**Hand-over after the visit to the protein lab**

The customer concentrates protein solutions all day and wants a disposable 50 mL centrifugal filter tube with a 10 kDa cut-off. We expect to sell 500,000 a year. It is a mid-priced consumable: thrown away after one run, but the sample inside is worth far more than the tube.

What they need:
- Take 15 mL of sample, with at least 5 mm left below the mouth.
- At least 6.5 cm² of working filter area, so that runs stay short.
- Never spin dry: 0.1 to 0.3 mL must stay behind, within reach of a 200 µL pipette tip.
- Collect up to 15 mL of filtrate clear of the filter. The filtrate must then be closed and stored in the vessel that caught it.
- Sample levels readable from 0.2 to 15 mL, within 5%.
- Open in two turns or fewer with gloves on, when loaded.

Spinning: 3,500 x g in swing-out buckets with 15 mL, and 4,500 x g in a 35 degree fixed-angle rotor with 10 mL. Users accept being told which way to face the tube.

It must fit their existing ware for 50 mL conical tubes: seats made for a 29.3 mm barrel and a 15 mm cone, holes from 30.2 mm, racks at 36 mm pitch. The bucket lids leave 122 mm for the capped length.

Use is at 0 to 40 °C with water-based buffers, after a short rinse in 70% ethanol. It is never autoclaved. Filled units are carried upright.

The maker moulds laboratory plasticware. It has no unscrewing moulds and doesn't make filter membrane.

# The design

## What the spin does to 15 mL

I size for 4,000 x g, above the 3,500 asked, and take that full field at the filter, although it sits nearer the rotor's axis than the tube's tip.

- **Pull:** the filter unit weighs about 18 g and the sample 15 g. 0.033 kg x 39,240 m/s² = 1,295 N toward the tip.
- **Pressure:** 57 mm of liquid above the lower end of the filter area gives 1,000 x 39,240 x 0.057 = 2.2 MPa.
- **Fixed angle:** 28 g at 4,500 x g and 35 degrees pulls 0.028 x 44,145 x sin 35° = 709 N along the tube. The swing-out bucket governs the axial load.

## Finding 6.5 cm² inside a 29 mm barrel

A removable insert hangs in an outer tube that catches the filtrate. The question is where the membrane goes.

| Layout | Open area | Result |
|---|---|---|
| Flat disc across a 22.6 mm bore | 4.0 cm² | Too small, and the retained protein settles on it |
| One leaning panel, 14.3 mm wide | 6.5 cm² needs 46 mm of length | Insert more than 10 mm longer, even with a shorter reservoir; room for filtrate falls below 15 mL |
| Two panels on a hollow wedge | 6.8 cm² from 26 mm of length | Chosen |

Each panel leans 4 degrees, so the dense layer slides toward the tip. The wedge's slot narrows from 7.6 mm at the shoulder to 3.1 mm at its floor.

The insert reaches 68 mm below the tube's rim. The tube holds about 17.5 mL below that, so 15 mL of filtrate stays some 5 mm clear.

## Stopping before it runs dry

The windows end 2.9 mm above the slot's floor. The solid pocket beyond them holds 2.9 x 3.3 x 16.9 = 162 mm³, and the ramps at the windows' ends bring it to about 0.17 mL. Those 50 degree ramps lead a pipette tip down into the pocket.

In an angle rotor the result depends on which way the wedge faces. The scale is on the side of a narrow face and is turned outward, so the liquid gathers along that face.

A tube faced by eye can be 30 degrees off. With the windows' lower corners merely rounded to 5 mm, about 0.05 mL would then stay, half of what is asked. Each corner is therefore cut back by 5.3 mm across and 7 mm along, which costs 0.5 cm² of filter area:
- **30 degrees off:** the liquid stands 5.0 mm deep on average in the pocket's outer corner, measured along the field. That is a triangle of 5.0² / (2 x 0.71 x 0.57) = 31 mm², and over 3.4 mm of slot 105 mm³. About 15 mm³ more stays on the reservoir's floor: 0.12 mL.
- **Faced truly:** 6.7² / (2 x 0.82 x 0.57) = 48 mm², over 3.7 mm of slot 178 mm³, and 30 mm³ on the floor: 0.21 mL.

## Holding two membranes against 570 N

Mean pressure on a window is about 1.7 MPa, and 1.7 MPa x 338 mm² is about 570 N outward on each side. Two separate backing plates would each put that load on their own joint. One sleeve round the wedge sets the two thrusts against each other through its side walls, which are 34 mm long and thin to 1.5 mm at the slot's corners, past its lead-in: 570 / (2 x 1.5 x 34) = 5.6 MPa, with bending on top, which has still to be worked out.

Fifteen grooves behind each window carry the filtrate to the sleeve's open end. The sleeve's faces lean like the wedge, so it slides on freely and squeezes the membranes from 0.20 to 0.16 mm only over the last 0.6 mm.

## Hanging it from the rim

The flange lands on a 77 mm² ring of the tube's rim: 1,295 / 77 = 17 MPa. The middle of the seat lies about 2 mm outside the middle of the reservoir's wall, so the flange tries to roll. As a plain ring, 3.3 mm wide and 5 mm deep, it sees 1,295 x 1.96 / 2π / 13.7 mm³, or about 30 MPa. At 3 mm deep it would see 82 MPa, about twice the yield of ABS. At the vent only 2.3 mm of the width is left, and the notch takes 0.6 mm off the depth. That leaves 7.4 mm³, and the same sum gives 54 MPa: above the yield of about 42 MPa. The flange must be deepened; 7 mm, with the cap 2 mm taller to match, would bring that to 26 MPa and the capped length to 120.7 mm. The depth also gives fingers a grip for lifting the insert out.

Air displaced by the filtrate returns through one vent, 1 mm square, opposite the scale. With a single narrow way, air and liquid can't easily change places if the capped unit is tipped briefly.

## One cap for two jobs

A foam liner in the cap seals on the flange, squeezed from 1.0 to 0.7 mm. With the insert out, the cap goes 5 mm further and the liner seals on the tube's rim. The cap's thread therefore runs in almost to the roof, with 0.3 mm of travel to spare.

The thread has two starts at 2 mm pitch. The 6 mm engaged opens in 6 / 4 = 1.5 turns. It is 0.7 mm deep, so the cap stretches 1.4 / 30.1 = 4.7% as it is stripped off its core, and needs no unscrewing mould.

## Pieces and how they are made

At 500,000 a year, mould tools for four pieces are justified.

| Piece | Material | Process | What the process asks |
|---|---|---|---|
| Tube | Medical PP, clear | Injection moulding, gated at the tip, two splits at the neck | Even 1.2 mm wall, draft, flat rim in one piece, ticks that draw toward the tip |
| Cap | HDPE, white | Injection moulding, gated in the roof | Shallow thread and bead |
| Liner | Closed-cell PE foam | Die-cut from strip | Plain disc of stock thickness |
| Filter body | ABS, clear grade | Injection moulding, slides for windows and scale | Drafted windows; ramps and vent formed by the core |
| Support sleeve | ABS, clear grade | Injection moulding, open and shut | Slot and grooves draw to the wide end |
| Membrane, 2 | PES on nonwoven, 10 kDa | Bought die-cut, 32.6 x 18.4 x 0.2 mm | Flat border at least 1.8 mm wide to seal on |

PP for the insert would save a material, but its yield of about 30 MPa leaves nothing over the flange's 30 MPa. Body and sleeve share one plastic so that they weld.

## Putting it together

1. Heat-seal a membrane over each window, skin side inward, without glue.
2. Push the sleeve over the wedge and weld it ultrasonically down to the shoulder.
3. Test the insert with air.
4. Drop the insert into the tube until the flange lands.
5. Snap the liner behind the cap's bead and screw the cap on.

## Against the brief

| Target | Verdict |
|---|---|
| 15 mL, 5 mm below the mouth | Met: the 15 mL mark is 10.6 mm down, 10 mm below the vent's notch |
| 6.5 cm² of filter area | Met: 6.8 cm² |
| 0.1 to 0.3 mL stays behind | Met in swing-out buckets: 0.17 mL. At 35 degrees, an estimated 0.21 mL with the scale outward and 0.12 mL at 30 degrees off, to be tested. Missed if turned wrongly: about 0.45 mL with a membrane outward, so the instructions must show the facing |
| Reach of a 200 µL tip | To be tested with the customer's pipettes; the floor is 70.7 mm down |
| 15 mL of filtrate clear of the filter | Met upright and in swing-out buckets: room for 17.5 mL. At 35 degrees, 10 mL wets the sleeve's outer edge but not its grooves |
| Filtrate stored in its vessel | To be tested for leaks; cap and liner close on the bare rim |
| Levels from 0.2 to 15 mL, within 5% | Marks cover the range. Their steps are uneven and bare ticks would be misread, so figures stand beside 0.2, 0.5, 1, 2.5, 5, 10 and 15 mL. The ticks on the tube's cone, for filtrate, stay bare. Accuracy to be tested, but 0.2 mL will miss by eye: 5% is 10 mm³, under 0.2 mm of level, beside a tick 0.5 mm wide. The slot's foot must be narrower |
| Two turns or fewer, gloved | Met when loaded: 1.5 turns. Torque, estimated at 0.25 N·m to break away, to be tested |
| 3,500 x g swing-out; 4,500 x g at 35 degrees | Not met as drawn: even at 3,500 x g in swing-out buckets, the sum gives 48 MPa at the flange's vent, above yield. Both spins to be tested once the flange is deeper |
| Seats, holes and racks | Met: barrel 29.3 mm at most, for holes from 30.2 mm; cone 15 mm, as the seats; cap 34.3 mm, at 36 mm pitch |
| 122 mm capped | Met: 1.2 + 0.7 + 5 + 111.8 = 118.7 mm |
| 0 to 40 °C, buffers, ethanol rinse | To be tested, above all ABS under stress after ethanol |
| Mid-priced | Not costed: tools, pieces, membrane and assembly have yet to be priced |

Weak points:
- **The flange is the weak spot,** above all at its vent. At its root too I estimate a local peak near 40 MPa at the full 4,000 x g, against a yield of about 42 MPa, which falls toward 40 °C. This stays open until the flange is deepened or the plastic is stronger. Each lot needs spin tests.
- **The sleeve may spread about 0.05 mm at full field,** slightly more than the 0.04 mm squeeze. The heat seal must then hold alone. Before release the sleeve must be stiffened or the squeeze raised above the spread.
- **Flange and rim meet as plain faces.** A filled unit laid on its side can weep, so it stays upright.

design.py (build123d, millimetres) builds the pieces and their assembly, and ends with product, the parts list, where each made piece names the folder of its shop programs. Its other words: bodies: what moves as one, the first standing still; joins: how the copies of a body hold; joints: a tree, each at 0 in the pose drawn; after: joints that move first; holds_by: the pair that keeps a setting, or hand, or load; stops: copies that meet at the end of a range; order: each copy with the way it comes from, and how far; show: about six seconds of the product at work; stands: false if it is held, hung or bolted down; comes_out: pulls right out; tube: a soft hose that may be pinched shut; yearly: how many are made in a year; spec: the ratings, loads, sizes and flows of such a product.

FILE: design.py
"""Centrifugal filter: a 15 mL twin-membrane insert in a 50 mL conical tube, standing on its cap."""
from math import cos, degrees, pi, radians, tan

from build123d import *


DRAFT = 0.5
TAPER = tan(radians(DRAFT))
DIMPLE_DEEP, PIP_D = 0.3, 1.2  # a gate is sunk in a dimple, so that its pip stays within the face
THREAD_D, THREAD_L, PITCH, STARTS, THREAD_DEEP = 31.5, 6, 2, 2, 0.7  # the maker's own round neck thread, right hand

# Cap, from the outside of its roof. Its thread runs in to the bead, so that it also closes the tube without the insert.
CAP_H, CAP_TOP_D, CAP_MOUTH_D, CAP_MOUTH_BORE, CAP_EDGE_R, CAP_RIM_R = 14.7, 33.7, 34.3, 32, 0.8, 0.2
FLUTES, FLUTE_D, FLUTE_DEEP, CAP_BAND = 80, 1.3, 0.25, 0.8
ROOF, ROOF_R, CAP_DIMPLE_D = 1.2, 0.3, 4
LINER_D, LINER_T, LINER_SQUEEZED = THREAD_D, 1, 0.7
BEAD_DEEP, BEAD_H, BEAD_Z = 0.4, 0.8, ROOF + LINER_T  # the ring that keeps the liner in the roof

# Tube, from its rim. Barrel and cone fit the seats of the standard tube 50 (29.3, cone 15; holes of 30.2 to 31).
TUBE_L, BARREL_D, SHOULDER_D, TIP_D, CONE_L = 111.8, 29.3, 27.7, 6.6, 15
CONE_WALL, TIP_WALL, SHOULDER_R, TIP_R, TUBE_DIMPLE_D = 1.2, 1.4, 1.5, 0.4, 3.2
NECK_D, TUBE_BORE, RIM_LEAD_IN, RIM_LEAD_IN_L = 29.7, 27, 0.5, 1
THREAD_Z, THREAD_RUN_OUT = 1.4, 0.4  # the plain neck passes the cap's bead when the rim itself meets the liner
CONE_SLOPE = (SHOULDER_D - TIP_D) / 2 / CONE_L
CONE_MARKS, CONE_MARKS_AT, CONE_TICK_W = {0.25: 6, 0.5: 8, 0.75: 6, 1: 8, 1.25: 6, 1.5: 8}, 240, 0.35  # mL: length; degrees round the axis

BODY_L, BODY_D, BODY_BORE, BODY_DRAFT, WEDGE_Z, BODY_EDGE_R = 73, 26, 22.6, 0.6, 39, 0.5
FLANGE_D, FLANGE_T, MOUTH_LEAD_IN = 29.9, 5, 0.5  # deep, so that it doesn't roll under the spin load and fingers can grip it
ROOT_W, ROOT_L = 0.65, 1.3  # the quarter ellipse that blends the flange's seat into the wall
VENT_W, VENT_R, VENT_Y, VENT_NOTCH = 1, 0.25, 13.85, 0.6  # one narrow vent opposite the scale, air-locked when the capped unit is tipped
FLOOR_Z, FLOOR_FALL, FLOOR_R = 36.5, 1, 1.5
WEDGE_L, WEDGE_TIP_W, LEAN, FRAME_T, BODY_DIMPLE_D = 21, 6, 4, 1.6, 4
WEDGE_R, WEDGE_ROOT_R = 1, 0.8
SLOT_L, SLOT_R, POCKET_Z = 17.4, 0.8, 70.7  # the dead stop of 0.17 mL lies between the windows' end and this floor
WINDOW_Z, WINDOW_END, WINDOW_W, WINDOW_R, WINDOW_DRAFT = 41.8, 67.8, 14.6, 2.5, 3  # 6.8 cm2 of open membrane
WINDOW_CUT_W, WINDOW_CUT_L = 5.3, 7  # off each lower corner, so that a tube faced 30 degrees off in an angle rotor still keeps 0.1 mL
SILL_LAND, SILL_SLOPE = 0.3, 50  # each window ends in a ramp that leads a pipette tip into the pocket
WEDGE_MARKS = {0.2: 67.3, 0.5: 63.9, 0.75: 61.6, 1: 59.6, 2.5: 48.9}  # mL: level
SHORT_MARKS, LONG_MARKS = {7.5: 28.8, 12.5: 16.6}, {5: 34.9, 10: 22.7, 15: 10.6}  # mL: level, true to this bore
WEDGE_FIGURES, WEDGE_TICK_L, WEDGE_TICK_X, WEDGE_FIGURE_X = (0.2, 0.5, 1, 2.5), 1.3, 1.5, -0.85  # tick and figure share the narrow face
FIGURE_UNIT, WEDGE_FIGURE_UNIT, FIGURE_GAP, STROKE_W = 1.2, 0.7, 0.7, 0.25  # figures are two units high; the gap is in units too
STROKES = {"0": ((0, 0), (1, 0), (1, 2), (0, 2), (0, 0)), "1": ((0, 0), (0, 2)), "2": ((0, 2), (1, 2), (1, 1), (0, 1), (0, 0), (1, 0)),
           "5": ((1, 2), (0, 2), (0, 1), (1, 1), (1, 0), (0, 0)), ".": ((0, 0), (0, 0))}
TICK_L, TICK_PAIR, TICK_R, TICK_DEEP = 3.3, 9.6, 0.25, 0.15
RIDGE_AT, RIDGE_H, RIDGE_ARCS = 11.9, 0.4, {0: 100, 90: 24, 180: 100, 270: 24}  # the weld's energy directors; middle: degrees
MEMBRANE_L, MEMBRANE_W, MEMBRANE_T, MEMBRANE_SQUEEZED = 32.6, 18.4, 0.2, 0.16

# Support sleeve, from its wide end, which is welded down on the body's shoulder and props the floor
SLEEVE_L = BODY_L - WEDGE_Z
SHELL_T, PLATE_T, WEB_T, POCKET_R, SLEEVE_EDGE_R = 1.8, 2.7, 0.9, 0.8, 0.4
GROOVES, GROOVE_PITCH, GROOVE_W, GROOVE_FLOOR, GROOVE_DEEP = 15, 1, 0.7, 0.3, 0.4
SLEEVE_PLAY, SLEEVE_SLOT_R = 0.05, 1.2  # at the wedge's two narrow faces

# Heights in the closed unit
FLANGE_AT = ROOF + LINER_SQUEEZED
RIM_AT = FLANGE_AT + FLANGE_T
THREAD_AT = RIM_AT + THREAD_Z


def drafted(length, z):
    """Half of a length that is given at the shoulder and narrows toward the tip."""
    return length / 2 + (WEDGE_Z - z) * TAPER


def body_r(z):
    """Outer radius of the reservoir. It has more draft than the bore, so the wall is thickest under the flange."""
    return BODY_D / 2 + (WEDGE_Z - z) * tan(radians(BODY_DRAFT))


def flank_x(z):
    """Half the wedge's thickness: the land that a membrane is sealed to."""
    return WEDGE_TIP_W / 2 + (BODY_L - z) * tan(radians(LEAN))


def corners(sketch, *points):
    return [sketch.vertices().sort_by_distance((*p, 0))[0] for p in points]


def dimple(d, z, inward):
    """The ring that is sunk round a gate's pip."""
    floor = z + inward * DIMPLE_DEEP
    with BuildPart() as ring:
        with BuildSketch(Plane.XZ):
            Polygon((PIP_D / 2, z), (PIP_D / 2, floor), (d / 2 - DIMPLE_DEEP, floor), (d / 2, z), align=None)
        revolve(axis=Axis.Z)
    return ring.part


def make_cap():
    thread_end = THREAD_AT + THREAD_L
    with BuildPart() as cap:
        with BuildSketch(Plane.XZ) as section:
            Polygon((0, 0), (CAP_TOP_D / 2, 0), (CAP_MOUTH_D / 2, CAP_H), (CAP_MOUTH_BORE / 2, CAP_H),
                    (THREAD_D / 2, thread_end), (THREAD_D / 2, BEAD_Z + BEAD_H), (THREAD_D / 2 - BEAD_DEEP, BEAD_Z + BEAD_DEEP), (THREAD_D / 2, BEAD_Z),
                    (THREAD_D / 2, ROOF), (0, ROOF), align=None)
            fillet(corners(section, (CAP_TOP_D / 2, 0)), CAP_EDGE_R)
            fillet(corners(section, (CAP_MOUTH_D / 2, CAP_H), (CAP_MOUTH_BORE / 2, CAP_H)), CAP_RIM_R)
            fillet(corners(section, (THREAD_D / 2, ROOF)), ROOF_R)
        revolve(axis=Axis.Z)
        # Grip: flutes follow the skirt and leave ribs between them and a plain band at the mouth
        skirt = Plane(((CAP_TOP_D + FLUTE_D) / 2 - FLUTE_DEEP, 0, 0), z_dir=((CAP_MOUTH_D - CAP_TOP_D) / 2, 0, CAP_H))
        flute = Solid.make_cylinder(FLUTE_D / 2, CAP_H - CAP_BAND, skirt)
        with PolarLocations(0, FLUTES):
            add(flute, mode=Mode.SUBTRACT)
        add(dimple(CAP_DIMPLE_D, 0, 1), mode=Mode.SUBTRACT)
    return cap.part


def make_liner():
    with BuildPart() as liner:
        with BuildSketch():
            Circle(LINER_D / 2)
        extrude(amount=LINER_T)
    return liner.part


def make_tube():
    shoulder, floor, neck, mouth = TUBE_L - CONE_L, TUBE_L - TIP_WALL, NECK_D / 2, TUBE_BORE / 2
    thread_end = THREAD_Z + THREAD_L
    floor_r = TIP_D / 2 + TIP_WALL * CONE_SLOPE - CONE_WALL * (1 + CONE_SLOPE**2) ** 0.5
    knee = (floor_r + floor * CONE_SLOPE - mouth) / (CONE_SLOPE - TAPER)
    bore = mouth - knee * TAPER
    with BuildPart() as tube:
        with BuildSketch(Plane.XZ) as section:
            Polygon((mouth + RIM_LEAD_IN, 0), (neck, 0), (neck, THREAD_Z - THREAD_RUN_OUT), (THREAD_D / 2, THREAD_Z), (THREAD_D / 2, thread_end),
                    (BARREL_D / 2, thread_end + THREAD_RUN_OUT), (SHOULDER_D / 2, shoulder), (TIP_D / 2, TUBE_L), (0, TUBE_L), (0, floor),
                    (floor_r, floor), (bore, knee), (mouth - RIM_LEAD_IN_L * TAPER, RIM_LEAD_IN_L), align=None)
            fillet(corners(section, (SHOULDER_D / 2, shoulder), (bore, knee)), SHOULDER_R)
            fillet(corners(section, (TIP_D / 2, TUBE_L), (floor_r, floor)), TIP_R)
        revolve(axis=Axis.Z)
        add(dimple(TUBE_DIMPLE_D, TUBE_L, -1), mode=Mode.SUBTRACT)
        # Ticks on the cone: steps that draw toward the tip, at the levels that the inner cone gives
        for ml, length in CONE_MARKS.items():
            z = floor - ((floor_r**3 + 3000 * ml * CONE_SLOPE / pi) ** (1 / 3) - floor_r) / CONE_SLOPE
            r = TIP_D / 2 + (TUBE_L - z - CONE_TICK_W / 2) * CONE_SLOPE
            arc = degrees(length / r)
            with BuildSketch(Plane.XZ.rotated((0, 0, CONE_MARKS_AT - arc / 2))):
                with Locations((r, z - CONE_TICK_W / 2)):
                    Rectangle(2 * CONE_TICK_W, 2 * CONE_TICK_W, align=Align.MIN)
            revolve(axis=Axis.Z, revolution_arc=arc, mode=Mode.SUBTRACT)
    return tube.part


def wedge(length, z0, z1, offset, radius, round_tip=False):
    """A drafted bar with round corners, whose broad faces lean like the flanks, offset from them."""
    with BuildPart() as part:
        with BuildSketch(Plane.XZ):
            a, b = flank_x(z0) + offset, flank_x(z1) + offset
            Polygon((-a, z0), (a, z0), (b, z1), (-b, z1), align=None)
        extrude(amount=length, both=True)
        with BuildSketch(Plane.YZ):
            a, b = drafted(length, z0), drafted(length, z1)
            Polygon((-a, z0), (a, z0), (b, z1), (-b, z1), align=None)
        extrude(amount=length, both=True, mode=Mode.INTERSECT)
        _, sides, tip = part.edges().group_by(Axis.Z)
        fillet(sides + tip if round_tip else sides, radius)
    return part.part


def window_outline():
    """The +x window, in the plane where its slide meets the core."""
    cut = WINDOW_END - WINDOW_CUT_L
    a, b, c = drafted(WINDOW_W, WINDOW_Z), drafted(WINDOW_W, cut), drafted(WINDOW_W, WINDOW_END) - WINDOW_CUT_W
    with BuildSketch(Plane.YZ.offset(flank_x(WINDOW_END) - SILL_LAND)) as outline:
        Polygon((-a, WINDOW_Z), (a, WINDOW_Z), (b, cut), (c, WINDOW_END), (-c, WINDOW_END), (-b, cut), align=None)
        fillet(outline.vertices(), WINDOW_R)
    return outline.sketch


def window(reach):
    """The outer part of that window, drafted outward as far as reach."""
    with BuildPart() as part:
        extrude(window_outline(), amount=reach, taper=-WINDOW_DRAFT)
    return part.part


def sample_room():
    """Reservoir, slot, dead-stop pocket, and the inner part of both windows with their ramps."""
    mouth, foot = drafted(BODY_BORE, 0), drafted(BODY_BORE, FLOOR_Z)
    with BuildPart() as ramp:
        extrude(window_outline(), amount=FRAME_T / cos(radians(SILL_SLOPE)), dir=(-1, 0, tan(radians(SILL_SLOPE))))
    with BuildPart() as room:
        with BuildSketch(Plane.XZ) as section:
            Polygon((0, 0), (mouth + MOUTH_LEAD_IN, 0), (mouth, MOUTH_LEAD_IN), (foot, FLOOR_Z), (0, FLOOR_Z + FLOOR_FALL), align=None)
            fillet(corners(section, (foot, FLOOR_Z)), FLOOR_R)
        revolve(axis=Axis.Z)
        add(wedge(SLOT_L, FLOOR_Z, POCKET_Z, -FRAME_T, SLOT_R, round_tip=True))
        with PolarLocations(0, 2):
            add(ramp.part)
    return room.part


def vent():
    """Lets air back from the tube: a hole through the flange, inside its seat, and a notch under the liner."""
    with BuildPart() as part:
        with BuildSketch(Plane.XY.offset(FLANGE_T)) as hole, Locations((0, VENT_Y)):
            RectangleRounded(VENT_W, VENT_W, VENT_R)
        extrude(amount=ROOT_L)
        extrude(hole.sketch, amount=-FLANGE_T, taper=-2 * DRAFT)
        with BuildSketch(), Locations((0, VENT_Y)):
            Rectangle(VENT_W, VENT_Y - BODY_BORE / 2, align=(Align.CENTER, Align.MAX))
        extrude(amount=VENT_NOTCH)
    return part.part


def figures(ml, unit, at):
    """A mark's figures, from their floor outward on the scale's side; they read with the tip down."""
    text = str(ml)
    widths = [max(u for u, _ in STROKES[char]) for char in text]
    left = -(sum(widths) + FIGURE_GAP * (len(text) - 1)) / 2
    with BuildPart() as part:
        with BuildSketch(Plane(at, x_dir=(-1, 0, 0), z_dir=(0, -1, 0))):
            for char, width in zip(text, widths):
                path = STROKES[char]
                for (a, b), (c, d) in zip(path, path[1:]):
                    with Locations((unit * (left + (a + c) / 2), unit * ((b + d) / 2 - 1))):
                        Rectangle(unit * abs(a - c) + STROKE_W, unit * abs(b - d) + STROKE_W)
                left += width + FIGURE_GAP
        extrude(amount=1)
    return part.part


def make_filter_body():
    root = body_r(FLANGE_T + ROOT_L)
    with BuildPart() as body:
        with BuildSketch(Plane.XZ) as section:
            Polygon((0, 0), (FLANGE_D / 2, 0), (NECK_D / 2, FLANGE_T), (root + ROOT_W, FLANGE_T),
                    (root, FLANGE_T + ROOT_L), (BODY_D / 2, WEDGE_Z), (0, WEDGE_Z), align=None)
            with Locations((root + ROOT_W, FLANGE_T + ROOT_L)):
                Ellipse(ROOT_W, ROOT_L, mode=Mode.SUBTRACT)
            fillet(corners(section, (BODY_D / 2, WEDGE_Z)), BODY_EDGE_R)
        revolve(axis=Axis.Z)
        add(wedge(WEDGE_L, WEDGE_Z, BODY_L, 0, WEDGE_R))
        shoulder = body.faces().filter_by(Plane.XY).sort_by(Axis.Z)[-2]
        fillet(shoulder.inner_wires()[0].edges(), WEDGE_ROOT_R)
        add(sample_room(), mode=Mode.SUBTRACT)
        add(vent(), mode=Mode.SUBTRACT)
        with PolarLocations(0, 2):
            add(window(WEDGE_L / 2), mode=Mode.SUBTRACT)
        add(dimple(BODY_DIMPLE_D, BODY_L, -1), mode=Mode.SUBTRACT)
        # The weld's ridges melt and spread until the sleeve lands on the shoulder; they are drawn as moulded
        for middle, arc in RIDGE_ARCS.items():
            with BuildSketch(Plane.XZ.rotated((0, 0, middle - arc / 2))):
                Polygon((RIDGE_AT - RIDGE_H, WEDGE_Z), (RIDGE_AT + RIDGE_H, WEDGE_Z), (RIDGE_AT, WEDGE_Z + RIDGE_H), align=None)
            revolve(axis=Axis.Z, revolution_arc=arc)
        proud = TICK_R - TICK_DEEP
        for z in WEDGE_MARKS.values():
            with Locations((WEDGE_TICK_X, -drafted(WEDGE_L, z) - proud, z)):
                Cylinder(TICK_R, WEDGE_TICK_L, rotation=(0, 90, 0), mode=Mode.SUBTRACT)
        for ml in WEDGE_FIGURES:
            z = WEDGE_MARKS[ml]
            add(figures(ml, WEDGE_FIGURE_UNIT, (WEDGE_FIGURE_X, TICK_DEEP - drafted(WEDGE_L, z), z)), mode=Mode.SUBTRACT)
        for ml, z in LONG_MARKS.items():
            add(figures(ml, FIGURE_UNIT, (0, TICK_DEEP - body_r(z), z)), mode=Mode.SUBTRACT)
        for marks, count in ((SHORT_MARKS, 1), (LONG_MARKS, 2)):
            for z in marks.values():
                with BuildPart(mode=Mode.SUBTRACT):
                    with Locations((0, -BODY_D / 2, z)), GridLocations(TICK_PAIR, 0, count, 1):
                        Box(TICK_L, BODY_D / 2, 4 * TICK_R)
                    with Locations((0, 0, z)):
                        Torus(body_r(z) + proud, TICK_R, mode=Mode.INTERSECT)
    return body.part


def make_membrane():
    with BuildPart() as membrane:
        with BuildSketch(Plane.YZ):
            Rectangle(MEMBRANE_W, MEMBRANE_L)
        extrude(amount=MEMBRANE_T)
    return membrane.part


def make_support_sleeve():
    land, lean = flank_x(WEDGE_Z) + MEMBRANE_SQUEEZED, tan(radians(LEAN))
    base = (Align.CENTER, Align.CENTER, Align.MIN)
    # Two of the four pockets, between a plate, its web and the shell; they drain toward the tip
    with BuildPart() as pocket:
        r, draw = BODY_D / 2 - SHELL_T, SLEEVE_L * TAPER
        Cone(r, r + draw, SLEEVE_L, align=base)
        with BuildSketch(Plane.XZ):
            Polygon((land + PLATE_T, 0), (BODY_D, 0), (BODY_D, SLEEVE_L), (land + PLATE_T - SLEEVE_L * lean, SLEEVE_L), align=None)
        extrude(amount=BODY_D, both=True, mode=Mode.INTERSECT)
        with BuildSketch(Plane.YZ):
            Trapezoid(WEB_T + 2 * draw, SLEEVE_L, 90 - DRAFT, align=(Align.CENTER, Align.MIN))
        extrude(amount=BODY_D, mode=Mode.SUBTRACT)
        fillet(pocket.edges().filter_by(lambda edge: edge.length > SLEEVE_L - 1), POCKET_R)
    with BuildPart() as sleeve:
        Cone(BODY_D / 2, drafted(BODY_D, BODY_L), SLEEVE_L, align=base)
        fillet(sleeve.edges().sort_by(Axis.Z)[-1], SLEEVE_EDGE_R)
        with Locations((0, 0, -WEDGE_Z)):
            add(wedge(WEDGE_L + 2 * SLEEVE_PLAY, WEDGE_Z, BODY_L, MEMBRANE_SQUEEZED, SLEEVE_SLOT_R), mode=Mode.SUBTRACT)
        # The slot's lead-in passes over the membranes' edges, clears the wedge's root and takes the weld's flash
        chamfer(sleeve.faces().sort_by(Axis.Z)[0].inner_wires()[0].edges(), WEDGE_ROOT_R)
        with PolarLocations(0, 2):
            add(pocket.part, mode=Mode.SUBTRACT)
        # Underdrain: grooves behind each window, open at the tip; plain lands beside them clamp the side seals
        for side in (1, -1):
            with BuildSketch():
                with Locations((side * land, 0)), GridLocations(0, GROOVE_PITCH, 1, GROOVES):
                    Polygon((-side * GROOVE_DEEP, -GROOVE_W / 2), (0, -GROOVE_W / 2), (side * GROOVE_DEEP, -GROOVE_FLOOR / 2),
                            (side * GROOVE_DEEP, GROOVE_FLOOR / 2), (0, GROOVE_W / 2), (-side * GROOVE_DEEP, GROOVE_W / 2), align=None)
            extrude(amount=SLEEVE_L + 1, dir=(-side * lean, 0, 1), mode=Mode.SUBTRACT)
    return sleeve.part


if __name__ == "__main__":
    membrane, middle = make_membrane(), WEDGE_Z + WEDGE_ROOT_R + MEMBRANE_L / 2
    on_flank = Location((flank_x(middle), 0, FLANGE_AT + middle), (0, -LEAN, 0))
    assembly = Compound(children=[
        Location((0, 0, 0)) * make_cap(),  # Cap-1
        Location((0, 0, ROOF)) * make_liner(),  # Liner-1
        Location((0, 0, RIM_AT)) * make_tube(),  # Tube-1
        Location((0, 0, FLANGE_AT)) * make_filter_body(),  # Filter body-1
        *[Rot(0, 0, turn) * on_flank * membrane for turn in (0, 180)],  # Membrane
        Location((0, 0, FLANGE_AT + WEDGE_Z)) * make_support_sleeve(),  # Support sleeve-1
    ])

# Both halves of the two-start thread are drawn plain at one diameter; the tools give them 0.3 of play
CAP_THREAD = {"male": False, "d": THREAD_D, "pitch": PITCH, "starts": STARTS, "depth": THREAD_DEEP, "from": [0, 0, THREAD_AT + THREAD_L], "to": [0, 0, BEAD_Z + BEAD_H]}
TUBE_THREAD = {"male": True, "d": THREAD_D, "pitch": PITCH, "starts": STARTS, "depth": THREAD_DEEP, "from": [0, 0, THREAD_Z], "to": [0, 0, THREAD_Z + THREAD_L]}
LEAD = PITCH * STARTS
OPEN = 360 * THREAD_L / LEAD  # degrees until the cap is off
SEATED = 360 * (LINER_T - LINER_SQUEEZED) / LEAD  # degrees over which the liner is squeezed
RCF, FULL_GRAMS = 4000, 33
CAP_GRIP, FLANGE_GRIP = [CAP_MOUTH_D / 2, 0, CAP_H - 2], [FLANGE_D / 2, 0, FLANGE_AT + FLANGE_T / 2]
MID_WINDOW = (WINDOW_Z + WINDOW_END) / 2
SEAL = ["Liner-1", "Filter body-1"]

product = {
    "name": "Centrifugal filter tube, 50 mL, 10 kDa",
    "yearly": 500000,
    "pieces": {
        "Cap": {"folder": "cap", "material": "HDPE", "finish": "white plastic", "threads": [CAP_THREAD]},
        "Liner": {"folder": "liner", "material": "foam", "finish": "white plastic"},  # closed-cell PE
        "Tube": {"folder": "tube", "material": "PP medical", "finish": "clear", "threads": [TUBE_THREAD]},
        "Filter body": {"folder": "filter_body", "material": "ABS", "finish": "clear"},
        "Support sleeve": {"folder": "support_sleeve", "material": "ABS", "finish": "clear"},
        "Membrane": {"bought": f"PES ultrafiltration membrane 10 kDa on nonwoven, die-cut {MEMBRANE_L} x {MEMBRANE_W} x {MEMBRANE_T}",
                     "material": "PES", "finish": "white plastic", "grams": 0.1},
    },
    "bodies": {"tube": ["Tube-1"], "cap": ["Cap-1", "Liner-1"], "insert": ["Filter body-1", "Membrane-1", "Membrane-2", "Support sleeve-1"]},
    "joins": [
        ["Liner-1", "Cap-1", "snap"],  # pushed past the thread and behind the bead
        ["Membrane-1", "Filter body-1", "weld"],  # heat-sealed all round the window, skin inward: only the frame melts, into the pores
        ["Membrane-2", "Filter body-1", "weld"],  # likewise
        ["Support sleeve-1", "Filter body-1", "weld"],  # ultrasonic, at the ridges, down to the shoulder; the horn bears on the reservoir's floor
    ],
    "joints": [
        {"name": "cap", "type": "screw", "on": "tube", "moves": "cap", "at": [0, 0, THREAD_AT], "axis": [0, 0, -1], "pitch": LEAD,
         "range": [0, OPEN], "comes_out": True, "holds_by": SEAL},
        {"name": "insert", "type": "slide", "on": "tube", "moves": "insert", "at": [0, 0, RIM_AT], "axis": [0, 0, -1],
         "range": [0, BODY_L], "after": {"cap": OPEN}, "comes_out": True, "holds_by": SEAL},  # clamped at 0 while capped; open and tip down, it only hangs by its flange
    ],
    "stands": False,  # in use it is held, or hangs tip down in a rack or rotor; on its cap it does stand, to a tilt of 19 degrees
    "stops": [{"joint": "insert", "at": 0, "between": ["Filter body-1", "Tube-1"]}],
    "order": [
        {"group": "insert", "steps": [{"put": ["Filter body-1"]},
                                      {"put": ["Membrane-1"], "from": [1, 0, 0], "travel": 15},
                                      {"put": ["Membrane-2"], "from": [-1, 0, 0], "travel": 15},
                                      {"put": ["Support sleeve-1"], "from": [0, 0, 1], "travel": 40}]},
        {"group": "cap", "steps": [{"put": ["Cap-1"]}, {"put": ["Liner-1"], "from": [0, 0, 1], "travel": 20}]},
        {"put": ["Tube-1"]},
        {"put": ["@insert"], "from": [0, 0, -1], "travel": 80},
        {"put": ["@cap"], "from": [0, 0, -1], "travel": 20},  # screwed on over the last one and a half turns
    ],
    "show": [{"move": {"cap": OPEN}, "seconds": 2}, {"move": {"insert": THREAD_L}, "seconds": 1},
             {"move": {"insert": 0}, "seconds": 1}, {"move": {"cap": 0}, "seconds": 2}],
    "spec": {
        "size": [CAP_MOUTH_D, CAP_MOUTH_D, RIM_AT + TUBE_L], "grams": 31, "rcf": RCF, "range_c": [0, 40],
        "mates": [["Tube-1", "tube 50"]],
        "wetted": ["Filter body-1", "Membrane-1", "Membrane-2", "Support sleeve-1", "Tube-1", "Liner-1"],
        "meets": ["water", "ethanol"],
        # The spin load is spread over the wetted walls and the insert's own mass; it is given at one point
        "loads": [{"on": "Filter body-1", "newtons": round(RCF * FULL_GRAMS * 0.00981), "way": [0, 0, 1], "at": [0, 0, FLANGE_AT + FLOOR_Z]},
                  {"on": "Support sleeve-1", "newtons": 460, "way": [0, 0, 1]},
                  {"in": "Support sleeve-1", "bar": round(RCF * 9.81e-5 * (WINDOW_END - LONG_MARKS[15]))}],  # the sample's head, through the membranes
        # Sample to the membrane; filtrate from behind it to the cone; air back to the reservoir. The pores between the first two aren't drawn
        "flows": [
            {"of": "water", "in": [0, 0, FLANGE_AT + 5], "out": [flank_x(MID_WINDOW) - 0.5, 0, FLANGE_AT + MID_WINDOW], "bore": 3},
            {"of": "water", "in": [flank_x(MID_WINDOW) + MEMBRANE_T + GROOVE_DEEP / 2, 0, FLANGE_AT + MID_WINDOW], "out": [0, 0, TUBE_L - 5], "bore": 0.3},
            {"of": "air", "in": [0, 0, TUBE_L - CONE_L], "out": [0, 0, FLANGE_AT + 5], "bore": 0.2},
        ],
        "acts": [
            {"act": "lift", "mate": "tube 50 hole", "from": 0, "to": 90, "grip": "Cap-1", "at": CAP_GRIP, "by": ["weight"],
             "curve": [[0, 0], [1, 0.3], [90, 0.3]], "source": "worked"},
            {"act": "screw cap open", "joint": "cap", "from": 0, "to": OPEN, "grip": "Cap-1", "at": CAP_GRIP, "hold": "Tube-1", "by": [SEAL, ["Cap-1", "Tube-1"]],
             "curve": [[0, 0], [2, 250], [SEATED / 2, 100], [SEATED, 10], [OPEN, 5]], "source": "worked"},
            {"act": "fill by pipette", "mate": "serological pipette", "from": 0, "to": 30, "grip": "Tube-1", "at": [BARREL_D / 2, 0, 30], "hold": "Tube-1", "by": ["nothing touches"],
             "curve": [[0, 0], [30, 0]], "source": "worked"},
            {"act": "screw cap close", "joint": "cap", "from": OPEN, "to": 0, "grip": "Cap-1", "at": CAP_GRIP, "hold": "Tube-1", "by": [SEAL, ["Cap-1", "Tube-1"]],
             "curve": [[OPEN, 5], [SEATED, 10], [SEATED / 2, 200], [0, 500]], "source": "worked"},
            # In an angle rotor, with the scale facing outward
            {"act": "tube into hole", "mate": "tube 50 hole", "from": 90, "to": 0, "grip": "Cap-1", "at": CAP_GRIP, "by": ["weight"],
             "curve": [[90, -0.45], [0, -0.45]], "source": "worked"},
            {"act": "tube from hole", "mate": "tube 50 hole", "from": 0, "to": 90, "grip": "Cap-1", "at": CAP_GRIP, "by": ["weight", "cone in the rotor seat"],
             "curve": [[0, 0], [0.5, 1], [2, 0.45], [90, 0.45]], "source": "worked"},
            {"act": "recover by pipette", "mate": "tip 200", "from": 0, "to": POCKET_Z, "grip": "Tube-1", "at": [BARREL_D / 2, 0, 30], "hold": "Tube-1", "by": ["tip on the pocket's floor"],
             "curve": [[0, 0], [POCKET_Z - 0.5, 0], [POCKET_Z, 0.5]], "source": "worked"},
            {"act": "take insert out", "joint": "insert", "from": 0, "to": BODY_L, "grip": "Filter body-1", "at": FLANGE_GRIP, "hold": "Tube-1", "by": [["Filter body-1", "Tube-1"], "wet film"],
             "curve": [[0, 0], [0.5, 0.5], [2, 0.17], [BODY_L, 0.17]], "source": "worked"},
            {"act": "put insert back", "joint": "insert", "from": BODY_L, "to": 0, "grip": "Filter body-1", "at": FLANGE_GRIP, "hold": "Tube-1", "by": [["Filter body-1", "Tube-1"]],
             "curve": [[BODY_L, -0.17], [0, -0.17]], "source": "worked"},
        ],
    },
}
